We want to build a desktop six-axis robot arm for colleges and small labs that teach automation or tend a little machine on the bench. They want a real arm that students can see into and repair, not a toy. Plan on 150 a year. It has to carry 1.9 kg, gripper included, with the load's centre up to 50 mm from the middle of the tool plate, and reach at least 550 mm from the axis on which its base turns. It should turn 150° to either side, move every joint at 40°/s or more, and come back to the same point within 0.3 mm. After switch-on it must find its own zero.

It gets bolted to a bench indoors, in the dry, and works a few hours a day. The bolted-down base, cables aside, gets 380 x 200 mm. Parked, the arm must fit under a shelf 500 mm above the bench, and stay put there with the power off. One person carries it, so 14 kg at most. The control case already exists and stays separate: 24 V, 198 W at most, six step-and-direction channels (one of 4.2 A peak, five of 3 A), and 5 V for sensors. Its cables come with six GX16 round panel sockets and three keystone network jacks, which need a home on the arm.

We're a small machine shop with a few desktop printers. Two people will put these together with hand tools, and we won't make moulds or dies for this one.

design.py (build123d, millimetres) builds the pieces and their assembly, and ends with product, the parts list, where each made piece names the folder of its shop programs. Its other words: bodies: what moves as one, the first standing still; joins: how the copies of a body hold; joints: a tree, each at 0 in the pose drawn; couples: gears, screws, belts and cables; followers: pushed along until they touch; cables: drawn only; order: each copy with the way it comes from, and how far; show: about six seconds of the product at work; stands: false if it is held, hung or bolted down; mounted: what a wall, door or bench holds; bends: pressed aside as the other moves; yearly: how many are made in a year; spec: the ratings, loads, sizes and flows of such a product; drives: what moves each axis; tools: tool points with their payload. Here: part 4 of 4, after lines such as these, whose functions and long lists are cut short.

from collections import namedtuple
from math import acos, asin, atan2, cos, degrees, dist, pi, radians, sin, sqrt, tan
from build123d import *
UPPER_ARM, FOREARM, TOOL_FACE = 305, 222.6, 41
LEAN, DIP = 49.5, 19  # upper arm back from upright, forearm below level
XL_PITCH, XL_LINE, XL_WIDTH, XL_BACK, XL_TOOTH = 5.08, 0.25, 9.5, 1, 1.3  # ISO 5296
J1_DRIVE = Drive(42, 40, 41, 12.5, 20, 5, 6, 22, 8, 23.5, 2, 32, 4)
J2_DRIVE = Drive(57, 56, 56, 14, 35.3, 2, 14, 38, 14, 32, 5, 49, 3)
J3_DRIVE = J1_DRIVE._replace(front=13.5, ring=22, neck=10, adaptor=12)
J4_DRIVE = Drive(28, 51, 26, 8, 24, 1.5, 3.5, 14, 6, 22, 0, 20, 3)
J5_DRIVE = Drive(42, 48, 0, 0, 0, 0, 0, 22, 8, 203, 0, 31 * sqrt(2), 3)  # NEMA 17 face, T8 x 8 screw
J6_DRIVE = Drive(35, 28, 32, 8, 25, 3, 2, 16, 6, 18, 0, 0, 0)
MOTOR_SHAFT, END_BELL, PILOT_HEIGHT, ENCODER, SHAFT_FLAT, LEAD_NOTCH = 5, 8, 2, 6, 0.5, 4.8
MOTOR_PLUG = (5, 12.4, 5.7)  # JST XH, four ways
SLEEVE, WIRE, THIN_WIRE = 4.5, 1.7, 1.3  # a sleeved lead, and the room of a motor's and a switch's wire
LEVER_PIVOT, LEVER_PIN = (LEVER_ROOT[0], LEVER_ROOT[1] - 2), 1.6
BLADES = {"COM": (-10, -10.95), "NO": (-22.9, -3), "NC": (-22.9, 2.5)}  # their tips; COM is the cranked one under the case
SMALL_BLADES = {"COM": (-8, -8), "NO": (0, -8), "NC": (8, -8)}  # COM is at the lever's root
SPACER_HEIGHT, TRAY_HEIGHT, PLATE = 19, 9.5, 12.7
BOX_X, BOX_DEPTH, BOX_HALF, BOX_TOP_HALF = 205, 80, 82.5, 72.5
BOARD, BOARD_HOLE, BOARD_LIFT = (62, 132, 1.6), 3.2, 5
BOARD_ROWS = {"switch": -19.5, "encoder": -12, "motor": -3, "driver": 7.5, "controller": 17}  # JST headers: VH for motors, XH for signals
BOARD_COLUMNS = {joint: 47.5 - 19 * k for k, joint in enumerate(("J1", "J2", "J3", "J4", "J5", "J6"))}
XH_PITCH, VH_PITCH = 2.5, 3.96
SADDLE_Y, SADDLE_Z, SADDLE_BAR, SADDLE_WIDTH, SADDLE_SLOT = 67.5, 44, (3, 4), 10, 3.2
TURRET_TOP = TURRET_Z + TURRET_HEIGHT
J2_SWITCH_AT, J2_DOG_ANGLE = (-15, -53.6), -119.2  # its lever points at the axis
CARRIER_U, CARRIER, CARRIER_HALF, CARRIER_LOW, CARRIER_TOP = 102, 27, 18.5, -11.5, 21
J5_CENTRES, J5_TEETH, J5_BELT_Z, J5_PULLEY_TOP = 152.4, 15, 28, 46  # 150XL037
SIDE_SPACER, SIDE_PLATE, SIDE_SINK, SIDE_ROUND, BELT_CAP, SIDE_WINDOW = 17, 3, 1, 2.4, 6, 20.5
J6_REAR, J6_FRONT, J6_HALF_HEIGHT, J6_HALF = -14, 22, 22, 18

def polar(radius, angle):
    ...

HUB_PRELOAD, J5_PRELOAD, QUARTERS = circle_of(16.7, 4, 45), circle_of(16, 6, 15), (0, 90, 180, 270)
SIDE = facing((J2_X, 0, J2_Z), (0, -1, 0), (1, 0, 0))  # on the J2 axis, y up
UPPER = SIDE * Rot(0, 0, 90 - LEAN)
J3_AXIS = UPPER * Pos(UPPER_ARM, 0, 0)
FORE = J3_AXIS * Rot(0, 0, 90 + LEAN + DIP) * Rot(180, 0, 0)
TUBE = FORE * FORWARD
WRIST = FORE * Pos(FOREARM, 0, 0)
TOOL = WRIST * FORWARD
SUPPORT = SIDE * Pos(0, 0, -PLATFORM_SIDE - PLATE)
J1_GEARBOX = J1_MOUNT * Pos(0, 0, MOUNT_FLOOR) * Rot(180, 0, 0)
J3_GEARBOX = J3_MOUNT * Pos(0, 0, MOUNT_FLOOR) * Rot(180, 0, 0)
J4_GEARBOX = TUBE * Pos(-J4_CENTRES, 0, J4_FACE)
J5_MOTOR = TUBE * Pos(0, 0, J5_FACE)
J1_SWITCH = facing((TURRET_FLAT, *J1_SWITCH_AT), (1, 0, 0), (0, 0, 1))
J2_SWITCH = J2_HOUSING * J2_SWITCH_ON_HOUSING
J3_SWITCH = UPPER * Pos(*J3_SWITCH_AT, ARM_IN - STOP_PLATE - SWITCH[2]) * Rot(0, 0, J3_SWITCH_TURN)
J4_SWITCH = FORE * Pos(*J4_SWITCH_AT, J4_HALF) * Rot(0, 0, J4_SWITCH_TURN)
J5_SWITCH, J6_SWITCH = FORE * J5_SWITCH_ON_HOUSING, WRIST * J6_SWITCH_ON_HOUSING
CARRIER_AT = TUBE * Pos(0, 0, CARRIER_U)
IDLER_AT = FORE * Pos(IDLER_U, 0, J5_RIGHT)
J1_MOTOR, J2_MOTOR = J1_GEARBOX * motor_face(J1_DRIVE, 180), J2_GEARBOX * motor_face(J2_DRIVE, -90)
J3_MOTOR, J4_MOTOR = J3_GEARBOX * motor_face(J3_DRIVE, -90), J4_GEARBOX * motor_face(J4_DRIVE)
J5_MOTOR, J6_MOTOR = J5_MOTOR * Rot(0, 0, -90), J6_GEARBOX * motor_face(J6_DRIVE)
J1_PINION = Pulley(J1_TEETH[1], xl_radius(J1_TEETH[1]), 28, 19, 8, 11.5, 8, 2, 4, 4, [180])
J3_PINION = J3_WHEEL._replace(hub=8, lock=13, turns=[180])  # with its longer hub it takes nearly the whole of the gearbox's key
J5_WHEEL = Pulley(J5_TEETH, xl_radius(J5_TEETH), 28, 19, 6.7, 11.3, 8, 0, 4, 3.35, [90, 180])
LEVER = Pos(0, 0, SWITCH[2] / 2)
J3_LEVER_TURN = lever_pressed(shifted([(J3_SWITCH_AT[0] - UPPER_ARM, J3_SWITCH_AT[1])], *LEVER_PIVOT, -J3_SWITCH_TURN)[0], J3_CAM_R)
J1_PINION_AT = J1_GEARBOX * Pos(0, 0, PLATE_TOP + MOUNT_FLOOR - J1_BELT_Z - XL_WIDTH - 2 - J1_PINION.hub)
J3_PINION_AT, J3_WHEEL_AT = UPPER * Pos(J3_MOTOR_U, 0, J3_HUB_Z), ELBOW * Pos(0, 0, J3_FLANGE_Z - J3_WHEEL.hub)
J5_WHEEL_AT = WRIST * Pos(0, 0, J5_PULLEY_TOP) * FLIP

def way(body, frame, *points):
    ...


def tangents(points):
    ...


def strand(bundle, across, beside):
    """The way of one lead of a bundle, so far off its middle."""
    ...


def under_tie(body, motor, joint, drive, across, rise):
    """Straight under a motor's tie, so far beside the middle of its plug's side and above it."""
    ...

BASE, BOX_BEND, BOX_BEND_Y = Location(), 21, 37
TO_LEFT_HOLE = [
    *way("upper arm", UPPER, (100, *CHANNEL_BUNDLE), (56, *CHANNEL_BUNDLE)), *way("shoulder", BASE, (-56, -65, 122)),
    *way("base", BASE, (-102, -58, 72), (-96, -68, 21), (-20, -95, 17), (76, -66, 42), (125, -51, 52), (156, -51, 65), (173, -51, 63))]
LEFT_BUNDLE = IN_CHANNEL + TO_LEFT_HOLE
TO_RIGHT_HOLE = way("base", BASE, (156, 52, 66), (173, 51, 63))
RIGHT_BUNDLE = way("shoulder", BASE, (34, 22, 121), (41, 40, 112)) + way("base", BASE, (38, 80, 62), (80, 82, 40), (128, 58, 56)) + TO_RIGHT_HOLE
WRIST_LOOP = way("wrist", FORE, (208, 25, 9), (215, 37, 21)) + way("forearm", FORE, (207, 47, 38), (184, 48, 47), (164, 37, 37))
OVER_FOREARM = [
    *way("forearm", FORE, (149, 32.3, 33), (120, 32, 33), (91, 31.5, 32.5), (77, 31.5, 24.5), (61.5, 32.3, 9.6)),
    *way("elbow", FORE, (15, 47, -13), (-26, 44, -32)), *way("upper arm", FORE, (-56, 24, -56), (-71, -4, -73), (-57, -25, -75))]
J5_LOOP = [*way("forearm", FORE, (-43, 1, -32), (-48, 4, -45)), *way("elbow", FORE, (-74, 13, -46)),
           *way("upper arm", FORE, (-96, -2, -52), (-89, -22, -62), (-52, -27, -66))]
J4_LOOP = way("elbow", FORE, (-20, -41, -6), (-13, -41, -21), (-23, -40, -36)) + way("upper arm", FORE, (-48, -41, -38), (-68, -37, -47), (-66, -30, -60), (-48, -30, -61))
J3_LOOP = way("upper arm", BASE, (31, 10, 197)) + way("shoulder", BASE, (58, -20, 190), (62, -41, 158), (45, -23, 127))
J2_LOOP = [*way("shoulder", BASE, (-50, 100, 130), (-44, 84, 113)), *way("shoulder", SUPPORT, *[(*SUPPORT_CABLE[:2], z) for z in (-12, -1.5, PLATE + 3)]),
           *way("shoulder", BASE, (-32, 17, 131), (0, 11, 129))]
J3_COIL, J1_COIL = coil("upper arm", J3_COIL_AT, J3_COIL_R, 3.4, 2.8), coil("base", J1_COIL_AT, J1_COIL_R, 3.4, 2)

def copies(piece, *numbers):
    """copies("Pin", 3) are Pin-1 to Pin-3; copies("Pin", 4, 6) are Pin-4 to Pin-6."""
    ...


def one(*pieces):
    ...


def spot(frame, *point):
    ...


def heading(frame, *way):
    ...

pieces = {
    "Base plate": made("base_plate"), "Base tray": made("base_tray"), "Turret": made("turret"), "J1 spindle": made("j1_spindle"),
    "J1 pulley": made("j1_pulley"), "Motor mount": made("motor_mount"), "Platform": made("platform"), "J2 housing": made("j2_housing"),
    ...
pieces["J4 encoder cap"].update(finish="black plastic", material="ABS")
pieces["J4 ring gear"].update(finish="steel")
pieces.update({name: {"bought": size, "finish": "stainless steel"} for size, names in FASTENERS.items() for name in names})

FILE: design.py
pieces["Bracket nut"].update(finish="blackened steel")


def case(joint):
    """The parts of a gearmotor that stand still."""
    parts = ("gearbox front", "ring gear", "gearbox adaptor", "gearbox plug", "stator", "motor plug", "encoder cap", "encoder board")
    return [f"{joint} {part}-1" for part in parts if f"{joint} {part}" in pieces]


def unit(joint):
    return case(joint) + one(f"{joint} rotor", f"{joint} planet carrier")


def switch_parts(k):
    return [f"Homing switch-{k}", f"Switch lever-{k}"]


GEARBOX_SCREWS = {1: copies("Gearbox screw", 4), 2: copies("Gearbox screw", 5, 6)}  # by mount; J3's other two hold the bridge's base too


def mount_parts(k):
    return [f"Motor mount-{k}", *copies("Tension screw", 2 * k - 1, 2 * k), *GEARBOX_SCREWS[k],
            *[c for piece in ("Mount washer", "Mount screw") for c in copies(piece, 4 * k - 3, 4 * k)]]


bodies = {
    "base": one("Base plate"),
    "shoulder": [
        *one("Platform", "J1 spindle", "J1 pulley", "J1 trip screw", "J2 housing", "J2 motor support", "Support clamp screw", "Long cable tie"),
        *one("Harness tie", "Bundle tie", "Stop tie", "J2 stop screw"), *copies("J2 motor spacer", 4), *copies("J2 motor screw", 4),
        *copies("J1 bearing cone", 2), *copies("Pulley screw", 4), *copies("Platform screw", 6), *copies("J1 preload screw", 4),
        *copies("Housing screw", 3), *copies("Housing front screw", 2), *copies("J2 bearing cup", 2), *copies("Support screw", 3),
        *one("J2 support cap", "Support cap screw"), *case("J2"), *switch_parts(2), *copies("J2 switch screw", 2)],
    "upper arm": [
        *one("Upper arm", "J2 spindle", "Tension ring", "J2 trip screw", "J2 planet carrier", "J3 belt", "Cable channel", "J3 bearing housing",
             "J3 bearing cup", "J3 stop block", "Stop screw"),
        *copies("J2 bearing cone", 2), *copies("Spindle screw", 8), *copies("Ring screw", 6), *copies("J2 preload screw", 4), *case("J3"),
        *mount_parts(2), *copies("Arm cover spacer", 2), *copies("Arm cover", 2), *copies("Cover screw", 16), *copies("Channel screw", 4),
        *copies("Cup screw", 6), "Homing switch-3", *copies("J3 switch screw", 2), "J3 thrust washer-2", "Cable tie-2",
        *one("J3 bridge base", "J3 bridge", "Outboard bearing inner ring"), *copies("Bridge base screw", 2), *copies("Bridge screw", 3),
        *copies("Channel tie", 2), *copies("Coil tie", 2), "Loop tie-2"],
    "J3 lever": ["Switch lever-3"],
    "elbow": [
        *one("J4 housing", "J3 spindle", "J3 retainer", "J3 shaft", "J3 key", "J3 shaft set screw", "J3 bearing cone", "J3 thrust washer",
             "J3 thrust bearing", "J4 motor mount", "J4 bracket", "J4 belt", "J4 cable tie"), "Loop tie-5", *copies("Bracket nut", 8),
        "J3 pulley-1", "J3 pulley set screw-2", *copies("Retainer screw", 4), *copies("Elbow screw", 3), *copies("Elbow sunk screw", 3),
        "Loop tie-1", *copies("J4 needle bearing", 2), *copies("J4 mount screw", 3), *copies("Bracket screw", 4), *copies("J4 gearbox screw", 4),
        *case("J4"), *switch_parts(4), *copies("Switch screw", 3, 4)],
    "forearm": [
        *one("J5 housing", "J4 tube", "J4 hub", "J5 motor mount", "Screw bearing outer ring", "Idler block", "Idler post", "Idler post screw",
             "J5 belt", "Wrist bearing arm", "J5 bearing cup", "Side spacer", "Side plate", "Belt cap", "J5 homing switch", "J5 switch lever"),
        *copies("Thin thrust washer", 2), *copies("Thrust bearing", 2), *copies("Thick thrust washer", 2), *copies("Hub set screw", 4),
        *copies("J4 preload screw", 4), *copies("Collar set screw", 4), *copies("J5 motor screw", 4), *case("J5"), "Cable tie-3",
        *copies("Tube set screw", 2), *copies("Guide rod", 2), *copies("Rod set screw", 2), *copies("Idler block screw", 2),
        *copies("Wrist arm screw", 6), *copies("Side screw", 8), *copies("Nose screw", 6), *copies("J5 switch screw", 2),
        "Idler tension screw-1", "Seat set screw-1", *copies("Loop tie", 3, 4)],
    "wrist": [
        *one("J6 housing", "Wrist bearing cap", "Cap screw", "J5 bearing cone", "J5 pulley", "J6 cable tie"), *copies("J5 pulley set screw", 2),
        "Thin thrust washer-3", "Thrust bearing-3", "Thick thrust washer-3", *copies("J5 preload screw", 6), *case("J6"),
        *copies("J6 gearbox set screw", 4), *switch_parts(5), *copies("Switch screw", 5, 6)],
    "flange": [*one("Tool flange", "J6 planet carrier", "Trip peg", "J6 trip screw"), *copies("Flange set screw", 2)],
    "J1 output": one("J1 planet carrier", "J1 motor pulley", "J1 pulley set screw"),
    "J3 output": one("J3 planet carrier", "J3 motor pulley", "J3 pulley set screw", "Outboard bearing outer ring"),
    "J4 output": one("J4 planet carrier", "J4 motor pulley", "J4 pulley set screw"),
    "J5 carrier": [*one("J5 carrier", "Lead nut", "Belt clamp"), *copies("Belt set screw", 2), *copies("Linear bearing", 4), *copies("Nut screw", 3),
                   *copies("Clamp screw", 2), *copies("Bearing set screw", 4)],
    "J5 idler": one("Idler bearing"),
    "J5 rotor": one("J5 rotor and lead screw", "Screw bearing inner ring"),
    **{f"{joint} rotor": one(f"{joint} rotor") for joint in ("J1", "J2", "J3", "J4", "J6")},
}


def hinge(name, on, moves, frame, travel=None):
    joint = {"name": name, "type": "hinge", "on": on, "moves": moves, "at": spot(frame, 0, 0, 0), "axis": heading(frame, 0, 0, 1)}
    return joint | ({"range": travel} if travel else {})


J5_RANGE = 105
J5_FEED = J5_TEETH * XL_PITCH / 360  # mm of the carrier for a degree of the wrist
J3_PARKED = LEAN + DIP  # from square to the upper arm
HOMING, J6_HOME = 5, 324  # from the parked pose to the end of the travel: J2 and J3, and J6

# Each switch is shut on one side of its trip point only, so the controller knows which way to search. J3 homes before the wrist does.
joints = [
    hinge("J1", "base", "shoulder", Pos(0, 0, TURRET_TOP), [-170, 170]),
    hinge("J2", "shoulder", "upper arm", SIDE, [-HOMING, LEAN + 90]),
    hinge("J3", "upper arm", "elbow", J3_AXIS, [-J3_PARKED - 89, HOMING]),
    hinge("J4", "elbow", "forearm", TUBE, [-165, 165]),  # its switch is shut from 11 to the end, and open below
    hinge("J5", "forearm", "wrist", WRIST, [-J5_RANGE, J5_RANGE]),
    hinge("J6", "wrist", "flange", TOOL * Pos(0, 0, J6_FRONT), [-10, J6_HOME]),
    hinge("J1 output", "base", "J1 output", J1_GEARBOX), hinge("J1 rotor", "base", "J1 rotor", J1_MOTOR),
    hinge("J2 rotor", "shoulder", "J2 rotor", J2_MOTOR),
    hinge("J3 output", "upper arm", "J3 output", J3_GEARBOX), hinge("J3 rotor", "upper arm", "J3 rotor", J3_MOTOR),
    hinge("J4 output", "elbow", "J4 output", J4_GEARBOX), hinge("J4 rotor", "elbow", "J4 rotor", J4_MOTOR),
    {"name": "J5 carrier", "type": "slide", "on": "forearm", "moves": "J5 carrier", "at": spot(CARRIER_AT, 0, 0, CARRIER / 2),
     "axis": heading(TUBE, 0, 0, 1), "range": [-J5_RANGE * J5_FEED, J5_RANGE * J5_FEED]},
    hinge("J5 idler", "forearm", "J5 idler", IDLER_AT * Pos(0, 0, SIDE_SPACER / 2)), hinge("J5 rotor", "forearm", "J5 rotor", J5_MOTOR),
    hinge("J6 rotor", "wrist", "J6 rotor", J6_MOTOR),
    hinge("J3 lever", "upper arm", "J3 lever", J3_SWITCH * LEVER * Pos(*LEVER_PIVOT), [0, J3_LEVER_TURN]),
]


def geared(joint, drive, ratio):
    return {"follows": f"{joint} rotor", "drive": drive, "ratio": ratio, "between": one(f"{joint} rotor", f"{joint} planet carrier"), "unit": True}


couples = [
    {"follows": "J1 output", "drive": "J1", "between": one("J1 motor pulley", "J1 pulley"), "belt": "J1 belt-1"},
    {"follows": "J3 output", "drive": "J3", "between": one("J3 motor pulley", "J3 pulley"), "belt": "J3 belt-1"},
    {"follows": "J4 output", "drive": "J4", "between": one("J4 motor pulley", "J4 hub"), "belt": "J4 belt-1"},
    {"follows": "J5 idler", "drive": "J5", "between": one("Idler bearing", "J5 pulley"), "belt": "J5 belt-1"},
    # The clamp is no wheel: it grips the belt's straight run and goes with it
    {"follows": "J5 carrier", "drive": "J5", "ratio": -J5_FEED, "between": one("Belt clamp", "J5 pulley"), "belt": "J5 belt-1"},
    {"follows": "J5 rotor", "drive": "J5 carrier", "ratio": -360 / 8, "between": one("J5 rotor and lead screw", "Lead nut"), "unit": True},
    geared("J1", "J1 output", 10), geared("J2", "J2", 50), geared("J3", "J3 output", 50), geared("J4", "J4 output", 14), geared("J6", "J6", 19),
]


def driven(joint, rated, peak, speed, rotor=None):
    return {"joint": joint, "by": one(f"{joint} stator", rotor or f"{joint} rotor"), "rated": rated, "peak": peak, "speed": speed, "brake": False}


def pressed(first, *others):
    return [[first, other, "press"] for other in others]


# The tapered bearings are held by their shoulders and preload, besides their light press; the linear ones slip in, and set screws hold them.
# The 688's outer ring is pushed to its shoulder, and a set screw, only snug (0.05 N m) and threadlocked, keeps it there;
#   the lead screw's greased journal floats in it, and the motor's bearings take the screw's thrust.
# The 6802 (shielded, greased for life) is pressed into the J3 motor's pulley; its inner ring stands still, and floats along the bridge's pin.
joins = [
    *pressed("Turret-1", *copies("J1 bearing cup", 2)), *pressed("J1 spindle-1", *copies("J1 bearing cone", 2)),
    *pressed("J2 housing-1", *copies("J2 bearing cup", 2)), *pressed("J2 spindle-1", *copies("J2 bearing cone", 2)),
    *pressed("J3 bearing housing-1", "J3 bearing cup-1"), *pressed("J3 spindle-1", "J3 bearing cone-1"),
    *pressed("J4 housing-1", *copies("J4 needle bearing", 2)), *pressed("J5 housing-1", "Screw bearing outer ring-1"),
    *pressed("Wrist bearing arm-1", "J5 bearing cup-1"), *pressed("J6 housing-1", "J5 bearing cone-1"),
    *pressed("J3 motor pulley-1", "Outboard bearing outer ring-1"), *[[tie, "Box-1", "tie"] for tie in copies("Saddle tie", 2)],
    *[[half, "J2 ring gear-1", "clamp"] for half in one("J2 motor support", "J2 support cap")], ["Long cable tie-1", "J2 stator-1", "tie"],
    *[[f"Channel tie-{k}", f"Arm cover spacer-{k}", "tie"] for k in (1, 2)], *[[f"{j} cable tie-1", f"{j} stator-1", "tie"] for j in ("J4", "J6")],
    *[[tie, f"{joint} stator-1", "tie"] for tie, joint in zip(copies("Cable tie", 3), ("J1", "J3", "J5"))],
]


def put(what, way=None, travel=40):
    step = {"put": [what] if isinstance(what, str) else what}
    return step | ({"from": way, "travel": travel} if way else {})


def singly(names, ways, travel=40):
    return [put(name, way, travel) for name, way in zip(names, ways)]


def group(name, *steps):
    return {"group": name, "steps": list(steps)}


def looped(name):
    return {"put": [name], "in_place": "wound"}


def tied(*names):
    return {"put": list(names), "in_place": "tied"}


def spokes(frame, angles):
    return [heading(frame, *polar(1, a), 0) for a in angles]


def stack(k, way, travel, order=1):
    return [put(f"{piece}-{k}", way, travel) for piece in ("Thin thrust washer", "Thrust bearing", "Thick thrust washer")[::order]]


def mounted_motor(k, joint, gearbox, *further):
    """A 42 mm gearmotor on its slotted mount."""
    front = heading(gearbox, 0, 0, 1)
    return group(f"{joint} drive", put(unit(joint)), tied(f"Cable tie-{k}"), put(f"Motor mount-{k}", front),
                 put(GEARBOX_SCREWS[k], front), put(copies("Tension screw", 2 * k - 1, 2 * k), heading(gearbox, -1, 0, 0)),
                 *further)


UP, DOWN, LEFT, RIGHT, FRONT, REAR = [0, 0, 1], [0, 0, -1], [0, -1, 0], [0, 1, 0], [-1, 0, 0], [1, 0, 0]
AHEAD, BEHIND, OVER, BENEATH = (heading(FORE, *way) for way in ((1, 0, 0), (-1, 0, 0), (0, 1, 0), (0, -1, 0)))
order = [
    put("Base plate-1"),
    group("turret", put("Turret-1"), put("J1 bearing cup-1", DOWN), put("J1 bearing cup-2", UP),
          group("J1 spindle", put("J1 spindle-1"), put("J1 bearing cone-1", UP, 80)), put("@J1 spindle", DOWN, 80),
          put("J1 bearing cone-2", UP), put(switch_parts(1), REAR), put(copies("Switch screw", 2), REAR)),
    put("@turret", UP), put(copies("Turret screw", 8), DOWN),
    group("platform", put("Platform-1"),
          group("J2 housing", put("J2 housing-1"), put("J2 bearing cup-1", LEFT), put("J2 bearing cup-2", RIGHT), put("J2 stop screw-1", RIGHT)),
          put("@J2 housing", UP),
          put(copies("Housing screw", 3), DOWN), put(copies("Housing front screw", 2), FRONT), put("J1 trip screw-1", DOWN)),
    put("@platform", UP), put(copies("Platform screw", 6), UP), put(copies("J1 preload screw", 4), UP),
    put("J1 pulley-1", DOWN), put(copies("Pulley screw", 4), DOWN),
    mounted_motor(1, "J1", J1_GEARBOX, put("J1 motor pulley-1", DOWN), put("J1 pulley set screw-1", *spokes(J1_PINION_AT, J1_PINION.turns))),
    put("@J1 drive", UP), put(copies("Mount washer", 4), UP, 100), put(copies("Mount screw", 4), UP, 110), looped("J1 belt-1"),
    group("tray", put("Base tray-1"), put(copies("Board spacer", 6), UP), put("Junction board-1", UP), put(copies("Board screw", 6), UP),
          put("Box-1", UP), put(copies("Box screw", 4), DOWN)),
    put("@tray", DOWN, 90), put(copies("Plate screw", 4), UP),

    group("upper arm", put("Upper arm-1"), put("J2 spindle-1", LEFT, 70), put(copies("Spindle screw", 8), LEFT),
          put("J2 bearing cone-1", RIGHT, 60),
          group("J3 cup", put("J3 bearing housing-1"), put("J3 bearing cup-1", LEFT)), put("@J3 cup", RIGHT), put(copies("Cup screw", 6), LEFT),
          put("J3 stop block-1", RIGHT), put("Stop screw-1", RIGHT), put(switch_parts(3), RIGHT), put(copies("J3 switch screw", 2), RIGHT),
          mounted_motor(2, "J3", J3_GEARBOX),
          put("@J3 drive", RIGHT), put(copies("Mount washer", 5, 8), RIGHT, 110), put(copies("Mount screw", 5, 8), RIGHT, 120),
          put("J3 bridge base-1", LEFT), put(copies("Bridge base screw", 2), LEFT),
          group("J3 motor pulley", put("J3 motor pulley-1"), put(one("Outboard bearing outer ring", "Outboard bearing inner ring"), LEFT)),
          put("@J3 motor pulley", LEFT), put("J3 pulley set screw-1", *spokes(J3_PINION_AT, J3_PINION.turns)),
          # The bridge is tightened before the belt is on, so it takes its place from the unloaded shaft; from then on it slides with the mount.
          put("J3 bridge-1", LEFT), put(copies("Bridge screw", 3), LEFT)),
    put("@upper arm", LEFT, 130), put("J2 bearing cone-2", RIGHT),
    group("ring", put("Tension ring-1"), put("J2 trip screw-1", *spokes(UPPER, [J2_DOG_ANGLE]))), put("@ring", RIGHT),
    put(copies("Ring screw", 6), RIGHT), put(copies("J2 preload screw", 4), RIGHT),
    put(switch_parts(2), RIGHT), put(copies("J2 switch screw", 2), RIGHT),
    group("J2 drive", put(unit("J2")), put("J2 motor support-1", REAR, 60), put("J2 support cap-1", FRONT),
          put("Support cap screw-1", FRONT, 60),  # tightened with the clamp screw, once the motor's screws have drawn both halves onto the spacers
          *singly(copies("J2 motor spacer", 4), spokes(SUPPORT, [45 + a for a in QUARTERS])),
          put(copies("J2 motor screw", 4), RIGHT, 90), put("Support clamp screw-1", REAR), tied("Long cable tie-1")),
    put("@J2 drive", RIGHT, 90), put(copies("Support screw", 3), RIGHT),

    group("J3 spindle", put("J3 spindle-1"), put("J3 thrust washer-1", LEFT), put("J3 thrust bearing-1", LEFT), put("J3 thrust washer-2", LEFT)),
    put("@J3 spindle", RIGHT), put("J3 bearing cone-1", LEFT), put("J3 retainer-1", LEFT), put(copies("Retainer screw", 4), LEFT),
    group("J3 shaft", put("J3 shaft-1"), put("J3 key-1", AHEAD), put("J3 pulley-1", LEFT), put("J3 pulley set screw-2", AHEAD)),
    # Both pulleys have flanges: with the mount slid toward the elbow, the belt goes over the motor's pulley, and the elbow's goes in with the belt round it.
    looped("J3 belt-1"), put("@J3 shaft", LEFT, 60), put("J3 shaft set screw-1", BEHIND),

    group("J5 drive", put([*case("J5"), "J5 rotor and lead screw-1"]), tied("Cable tie-3"),
          put("J5 motor mount-1", AHEAD, 210), put(copies("J5 motor screw", 4), AHEAD), put("J4 tube-1", AHEAD, 210),
          *singly(copies("Collar set screw", 4), spokes(TUBE, QUARTERS)), *stack(1, AHEAD, 190, -1)),
    group("carrier", put("J5 carrier-1"), put(copies("Linear bearing", 3, 4), AHEAD), put(copies("Linear bearing", 2), BEHIND),
          put(copies("Bearing set screw", 2), OVER), put(copies("Bearing set screw", 3, 4), BENEATH),
          put("Lead nut-1", BEHIND), put(copies("Nut screw", 3), BEHIND), put("Belt clamp-1", RIGHT), put(copies("Clamp screw", 2), RIGHT)),
    group("J5 housing", put("J5 housing-1"), put("@carrier", RIGHT), put(copies("Guide rod", 2), AHEAD, 100),
          put(copies("Rod set screw", 2), RIGHT), put(one("Screw bearing outer ring", "Screw bearing inner ring"), AHEAD),
          put("Seat set screw-1", RIGHT),
          put("Idler block-1", RIGHT), {"put": ["Idler tension screw-1"], "path": [heading(FORE, 23.5, 0, 0), heading(FORE, 0, 0, 30)]},
          put(copies("Idler block screw", 2), RIGHT),  # tightened once the belt is tensioned
          put("Idler post-1", RIGHT), put("Idler post screw-1", RIGHT), put("Idler bearing-1", RIGHT)),
    group("J6 housing", put("J6 housing-1"), put("J5 bearing cone-1", LEFT), put(unit("J6"), BEHIND, 60),
          *singly(copies("J6 gearbox set screw", 4), [OVER, BENEATH] * 2), put("Tool flange-1", AHEAD),
          *singly(copies("Flange set screw", 2), [RIGHT, LEFT]), put("Trip peg-1", OVER), put("J6 trip screw-1", OVER),
          put(switch_parts(5), OVER), put(copies("Switch screw", 5, 6), OVER), tied("J6 cable tie-1")),
    group("cap", put("Wrist bearing cap-1"), *stack(3, RIGHT, 20, -1)),
    group("wrist", put("Wrist bearing arm-1"), put("J5 bearing cup-1", RIGHT), put("@J6 housing", RIGHT), put("@cap", LEFT),
          put("Cap screw-1", LEFT), put(copies("J5 preload screw", 6), LEFT)),
    group("forearm", put("J4 housing-1"), put("J4 needle bearing-1", BEHIND), put("J4 needle bearing-2", AHEAD),
          put("@J5 drive", BEHIND, 190), *stack(2, AHEAD, 130), put("J4 hub-1", AHEAD, 130),
          *singly(copies("Hub set screw", 4), spokes(TUBE, QUARTERS)), put(copies("J4 preload screw", 4), AHEAD),
          looped("J4 belt-1"),  # it hangs on the hub until its motor is there
          put("@J5 housing", AHEAD, 115),  # the lead screw is turned into its nut on the way
          put(copies("Tube set screw", 2), LEFT),
          put("@wrist", LEFT, 80), put(copies("Wrist arm screw", 6), LEFT),
          put("Belt cap-1", RIGHT), put(one("J5 homing switch", "J5 switch lever"), RIGHT), put(copies("J5 switch screw", 2), RIGHT),
          # With the carrier at mid travel and the wrist straight, the pulley is set on the two flats at which the belt meshes best.
          put("J5 pulley-1", RIGHT), looped("J5 belt-1"), put(copies("Belt set screw", 2), OVER),
          *singly(copies("J5 pulley set screw", 2), spokes(J5_WHEEL_AT, J5_WHEEL.turns)),
          put("Side spacer-1", RIGHT), put("Side plate-1", RIGHT), put(copies("Side screw", 8) + copies("Nose screw", 6), RIGHT)),
    put("@forearm", RIGHT, 100), put(copies("Elbow screw", 3) + copies("Elbow sunk screw", 3), RIGHT, 70),
    put("J4 motor mount-1", RIGHT, 100), put(copies("J4 mount screw", 3), BENEATH),
    group("J4 bracket", put("J4 bracket-1"), put(copies("Bracket screw", 4), BENEATH), put(copies("Bracket nut", 4), OVER),
          put(copies("Bracket nut", 5, 8), OVER)),
    put("@J4 bracket", BENEATH), put(unit("J4"), BEHIND), put(copies("J4 gearbox screw", 4), AHEAD), tied("J4 cable tie-1"),
    # The pulley goes into the belt with the bracket jacked up; a spanner then backs the four screws out from the side, and locks their nuts.
    put("J4 motor pulley-1", AHEAD), put("J4 pulley set screw-1", RIGHT),
    put(switch_parts(4), RIGHT), put(copies("Switch screw", 3, 4), RIGHT),

    put("Arm cover spacer-1", LEFT), put("Arm cover spacer-2", LEFT), put("Arm cover-1", LEFT), put("Arm cover-2", LEFT),
    put(copies("Cover screw", 16), LEFT), tied(*copies("Channel tie", 2)), put("Cable channel-1", LEFT), put(copies("Channel screw", 4), LEFT),
    tied(*copies("Saddle tie", 2)), put("Box lid-1", UP), put(copies("Lid screw", 6), UP),
    tied(*copies("Harness tie", 2), *copies("Bundle tie", 2), "Stop tie-1", *copies("Loop tie", 5), *copies("Coil tie", 3)),
]

# ---------------------------------------------------------------- cables
def cable(d, colour, leaves, points, joint, row, pin=0):
    """From its terminal, which it leaves along the given way, through the box's hole and the saddle's tie, to its header on the board."""
    x, y = BOX_X + BOARD_ROWS[row], BOARD_COLUMNS[joint] + pin * (VH_PITCH if row == "motor" else XH_PITCH)
    side = 1 if points[-1][1].Y > 0 else -1
    off = points[-1][1] - (TO_RIGHT_HOLE if side > 0 else TO_LEFT_HOLE)[-1][1]  # its place in the bundle
    out, up = (max(-limit + d / 2, min(limit - d / 2, v)) for limit, v in ((8.5, side * off.Y), (4, off.Z)))
    bend = [(-17, BOX_BEND + out - 3, 8), *[(*polar(BOX_BEND + out, a), 0) for a in (90, 30, -30)]]
    points = points + way("base", BASE, *[(BOX_X + u, side * (BOX_BEND_Y + v), SADDLE_Z + up + w) for u, v, w in bend])
    last, socket = points[-1][1], Vector(x, y, TRAY_HEIGHT + BOARD_LIFT + BOARD[2])
    over = [(BOX_X, side * (BOX_BEND_Y - BOX_BEND), 38), (x - 3, y - 15 * side, 32)] if side * y > BOX_BEND_Y else [(x + 10, (y + last.Y) / 2 - 5 * side, 35)]
    points += way("base", BASE, *over, socket)
    ways = [Vector(leaves), *tangents(points)[1:-1], Vector(DOWN)]
    return {"d": round(d, 1), "finish": f"{colour} rubber", "through": [[body, [round(v, 2) for v in p], [round(v, 3) for v in t]] for (body, p), t in zip(points, ways)]}


def motor_wires(joint, body, motor, drive, side, bundles):
    """Four 22 AWG wires from the motor's plug, under its tie on the given side, and side by side in each bundle (its middle line, across, beside)."""
    wires, plug = [], motor * Pos(drive.frame / 2, 0, END_BELL / 2 - drive.motor)
    for k, colour in enumerate(("red", "blue", "green", "black")):
        a, b = (k % 2 - 0.5) * WIRE, (k // 2 - 0.5) * WIRE
        points = way(body, plug, (MOTOR_PLUG[0], (k - 1.5) * XH_PITCH, 0), (MOTOR_PLUG[0] + 4, (k - 1.5) * WIRE + side, 4.5))
        points += under_tie(body, motor, joint, drive, side * SLEEVE / 2 + b, SLEEVE / 2 + a)
        for bundle, across, beside in bundles:
            points += strand(bundle, across + a, beside + b)
        wires.append(cable(WIRE - 0.1, colour, heading(motor, 1, 0, 0), points, joint, "motor", k - 1.5))
    return wires


def encoder_lead(joint, body, motor, drive, side, points):
    rim = min(drive.frame / 2, 22)
    start = way(body, motor * Pos(rim, 0, -drive.motor), (-3, 0, -LEAD_NOTCH / 2), (8, 10 * side, 3) if side else (13, 0, -1.5))
    start += under_tie(body, motor, joint, drive, side * SLEEVE / 2, SLEEVE / 2) if side else []
    return cable(SLEEVE, "black", heading(motor, 1, 0, 0), start + points, joint, "encoder")


def switch_wires(joint, body, switch, bundles, colours=("#2f7fc1", "#4fc0a0"), small=False):
    """5 V goes to COM, and comes back from NO while the lever is pressed; NC stays bare."""
    wires, leaves = [], (0, -1, 0) if small else (-1, 0, 0)
    for k, (colour, blade) in enumerate(zip(colours, ("COM", "NO"))):
        if small:  # they pass behind the other blades, and under the J5 belt
            points = way(body, switch, (*SMALL_BLADES[blade], 1.3), (SMALL_BLADES[blade][0] + 4, k * THIN_WIRE - 11.5, 1.3))
        else:
            points = way(body, switch * LEVER, BLADES[blade], *[(BLADES["NO"][0], -9)][k:])
        for bundle, across, beside in bundles:
            points += strand(bundle, across + (k - 0.5) * THIN_WIRE, beside)
        wires.append(cable(THIN_WIRE - 0.1, colour, heading(switch, *leaves), points, joint, "switch", k - 0.5))
    return wires


# Supply: 24 V 10 A, fused, in the separate control case; a latching stop button there cuts it ahead of the six step/direction drivers.
#   J1, J3, J5 motors 1.68 A (2.4 peak), J4 0.67 A, J6 1 A: drivers of 3 A peak, four 22 AWG wires each, from the motor's XH plug (3 A)
#   to the board's VH headers (10 A).
#   J2 motor 2.8 A (4 peak): driver of 4.2 A peak, 4 x 20 AWG in a sleeve. There is no fan, and no brake yet: without power a raised arm can fall.
# 5 V 0.5 A from the controller, through the junction board: six encoders (5 V, 0 V, A, B on a sleeved network cable each) to its counter
#   inputs, and six homing switches (24 AWG wires on COM and NO, pulled down on the board) to its digital inputs.
# The six GX16 sockets and three keystone jacks come with the control case's cables; their short tails plug onto the board.
# Leads are gripped on both sides of each joint: under the motors' ties, by ties that butt on both ends of the duct and on the J2 support,
#   and at the saddles in channel and box. Between these they hang in loops that take up all the joints' whole ranges together, the left bundle with only about 5 mm to spare, by estimate.
cables = [
    *motor_wires("J6", "wrist", J6_MOTOR, J6_DRIVE, -1, [(WRIST_LOOP, 2.6, 0), (OVER_FOREARM, 2.6, 0), (LEFT_BUNDLE, 3.5, 2.6)]),
    encoder_lead("J6", "wrist", J6_MOTOR, J6_DRIVE, 1, strand(WRIST_LOOP, -1.7, 0) + strand(OVER_FOREARM, -1.7, 0) + strand(LEFT_BUNDLE, 5.5, -2)),
    *switch_wires("J6", "wrist", J6_SWITCH, [(way("wrist", FORE, (197, 31, 9), (187, 25, 9), (191, 18.3, 6.4), (198, 18.3, 6.4)), 0, 0),
                                             (WRIST_LOOP, -4, 2.5), (OVER_FOREARM, 0, 3.4), (LEFT_BUNDLE, 7.2, 2.2)], ("red", "blue")),
    *switch_wires("J5", "forearm", J5_SWITCH, [(way("forearm", FORE, (165.5, 9, 26.6), (162, 15, 27), (162, 25, 27), (158, 34, 31)), 0, 0),
                                               (OVER_FOREARM, 0, -3.4), (LEFT_BUNDLE, 0.2, 3.2)], ("purple", "green"), small=True),
    *motor_wires("J5", "forearm", J5_MOTOR, J5_DRIVE, 1, [(J5_LOOP, 0, 2.2), (LEFT_BUNDLE, -3, 2.6)]),
    encoder_lead("J5", "forearm", J5_MOTOR, J5_DRIVE, -1, strand(J5_LOOP, 0, -2) + strand(LEFT_BUNDLE, 0.8, -2.2)),
    *motor_wires("J4", "elbow", J4_MOTOR, J4_DRIVE, 1, [(J4_LOOP, -2.2, 0), (LEFT_BUNDLE, -6.8, 2.6)]),
    encoder_lead("J4", "elbow", J4_MOTOR, J4_DRIVE, -1, strand(J4_LOOP, 1.8, 0) + strand(LEFT_BUNDLE, -3.9, -2.2)),
    *switch_wires("J4", "elbow", J4_SWITCH, [(way("elbow", FORE, (34, -17, 24), (28, -28, 24), (8, -33, 22), (-18, -35, 14)), 0, 0),
                                             (J4_LOOP, 0, 3), (LEFT_BUNDLE, -7.8, -1)], ("red", "blue")),
    *switch_wires("J3", "upper arm", J3_SWITCH, [(way("upper arm", UPPER, (202, -8, 40)) + J3_COIL + way("upper arm", UPPER, (135, -45, 48)), 0, 0),
                                                 (TO_LEFT_HOLE, -7.8, -3)]),
    *motor_wires("J3", "upper arm", J3_MOTOR, J3_DRIVE, 1, [(J3_LOOP, 0, 4.2), (RIGHT_BUNDLE, 0, 6.5)]),
    encoder_lead("J3", "upper arm", J3_MOTOR, J3_DRIVE, -1, J3_LOOP + strand(RIGHT_BUNDLE, 0, 2.4)),
    cable(SLEEVE, "black", DOWN, way("shoulder", J2_MOTOR, (J2_DRIVE.frame / 2, 0, END_BELL / 2 - J2_DRIVE.motor)) + strand(J2_LOOP, 0, 2.5)
          + strand(RIGHT_BUNDLE, 2.4, -1.8), "J2", "motor"),
    encoder_lead("J2", "shoulder", J2_MOTOR, J2_DRIVE, 0, strand(J2_LOOP, 0, -2.5) + strand(RIGHT_BUNDLE, -2.4, -1.8)),
    *switch_wires("J2", "shoulder", J2_SWITCH, [(way("shoulder", BASE, (-85, 3, 89), (-90, 16, 99), (-82, 22, 113), (-55, 17, 116), (-5, 6, 122)), 0, 0),
                                                (RIGHT_BUNDLE, 0, -5)], ("red", "#7a1414")),
    *motor_wires("J1", "base", J1_MOTOR, J1_DRIVE, -1, [(way("base", BASE, (153, 12, 80), (146, 32, 72)), 0, 0), (TO_RIGHT_HOLE, 6.5, 3.5)]),
    encoder_lead("J1", "base", J1_MOTOR, J1_DRIVE, 1, way("base", BASE, (154, 4, 76), (154, 22, 58), (140, 42, 60)) + strand(TO_RIGHT_HOLE, -5, 5)),
    *switch_wires("J1", "base", J1_SWITCH, [(way("base", BASE, (54, 1, 34.5)) + J1_COIL + way("base", BASE, (80, 40, 42), (125, 50, 52)), 0, 0),
                                            (TO_RIGHT_HOLE, 5.5, -5)]),
]

product = {
    "name": "Desktop six-axis robot arm",
    "yearly": 150,
    "pieces": pieces,
    "bodies": bodies,
    "joins": joins,
    "joints": joints,
    "couples": couples,
    "followers": [{"joint": "J3 lever", "between": ["Switch lever-3", "J4 motor mount-1"], "toward": 1}],
    "bends": [["Switch lever-1", "J1 trip screw-1"], ["Switch lever-2", "J2 trip screw-1"], ["Switch lever-4", "J5 motor mount-1"],
              ["J5 switch lever-1", "Belt clamp-1"], ["Switch lever-5", "J6 trip screw-1"]],
    # Peak: holding torque x ratio x efficiency (gearboxes 0.95, 0.9, 0.9, 0.81, 0.81; lead screw and belt 0.72). Steppers give less at speed.
    "drives": [driven("J1", 14, 14.8, 60), driven("J2", 36, 54, 45), driven("J3", 15, 17.5, 45), driven("J4", 4, 4.4, 60),
               driven("J5", 2.7, 3, 90, "J5 rotor and lead screw"), driven("J6", 1.7, 1.9, 90)],
    "tools": [{"on": "Tool flange-1", "at": spot(TOOL, 0, 0, TOOL_FACE), "payload_kg": 1.9}],
    "cables": cables,
    "order": order,
    "stands": False,
    "mounted": one("Base tray", "Base plate"),  # by the user's four M6 bolts, through both
    "show": [
        {"move": {"J2": 50, "J3": -70}, "seconds": 1.2},
        {"move": {"J1": -55, "J2": 95, "J3": -62, "J5": -40, "J6": 180}, "seconds": 1.3},
        {"move": {"J1": 0, "J2": 55, "J3": -95, "J4": 90, "J5": 55, "J6": 90}, "seconds": 1.3},
        {"move": {"J1": 120, "J2": 95, "J3": -62, "J4": 0, "J5": -40, "J6": 270}, "seconds": 1.6},
        {"move": {"J1": 0, "J2": 0, "J3": 0, "J5": 0, "J6": 0}, "seconds": 1.8}],
    "spec": {"grams": 12250, "volts": 24, "watts": 198},
}
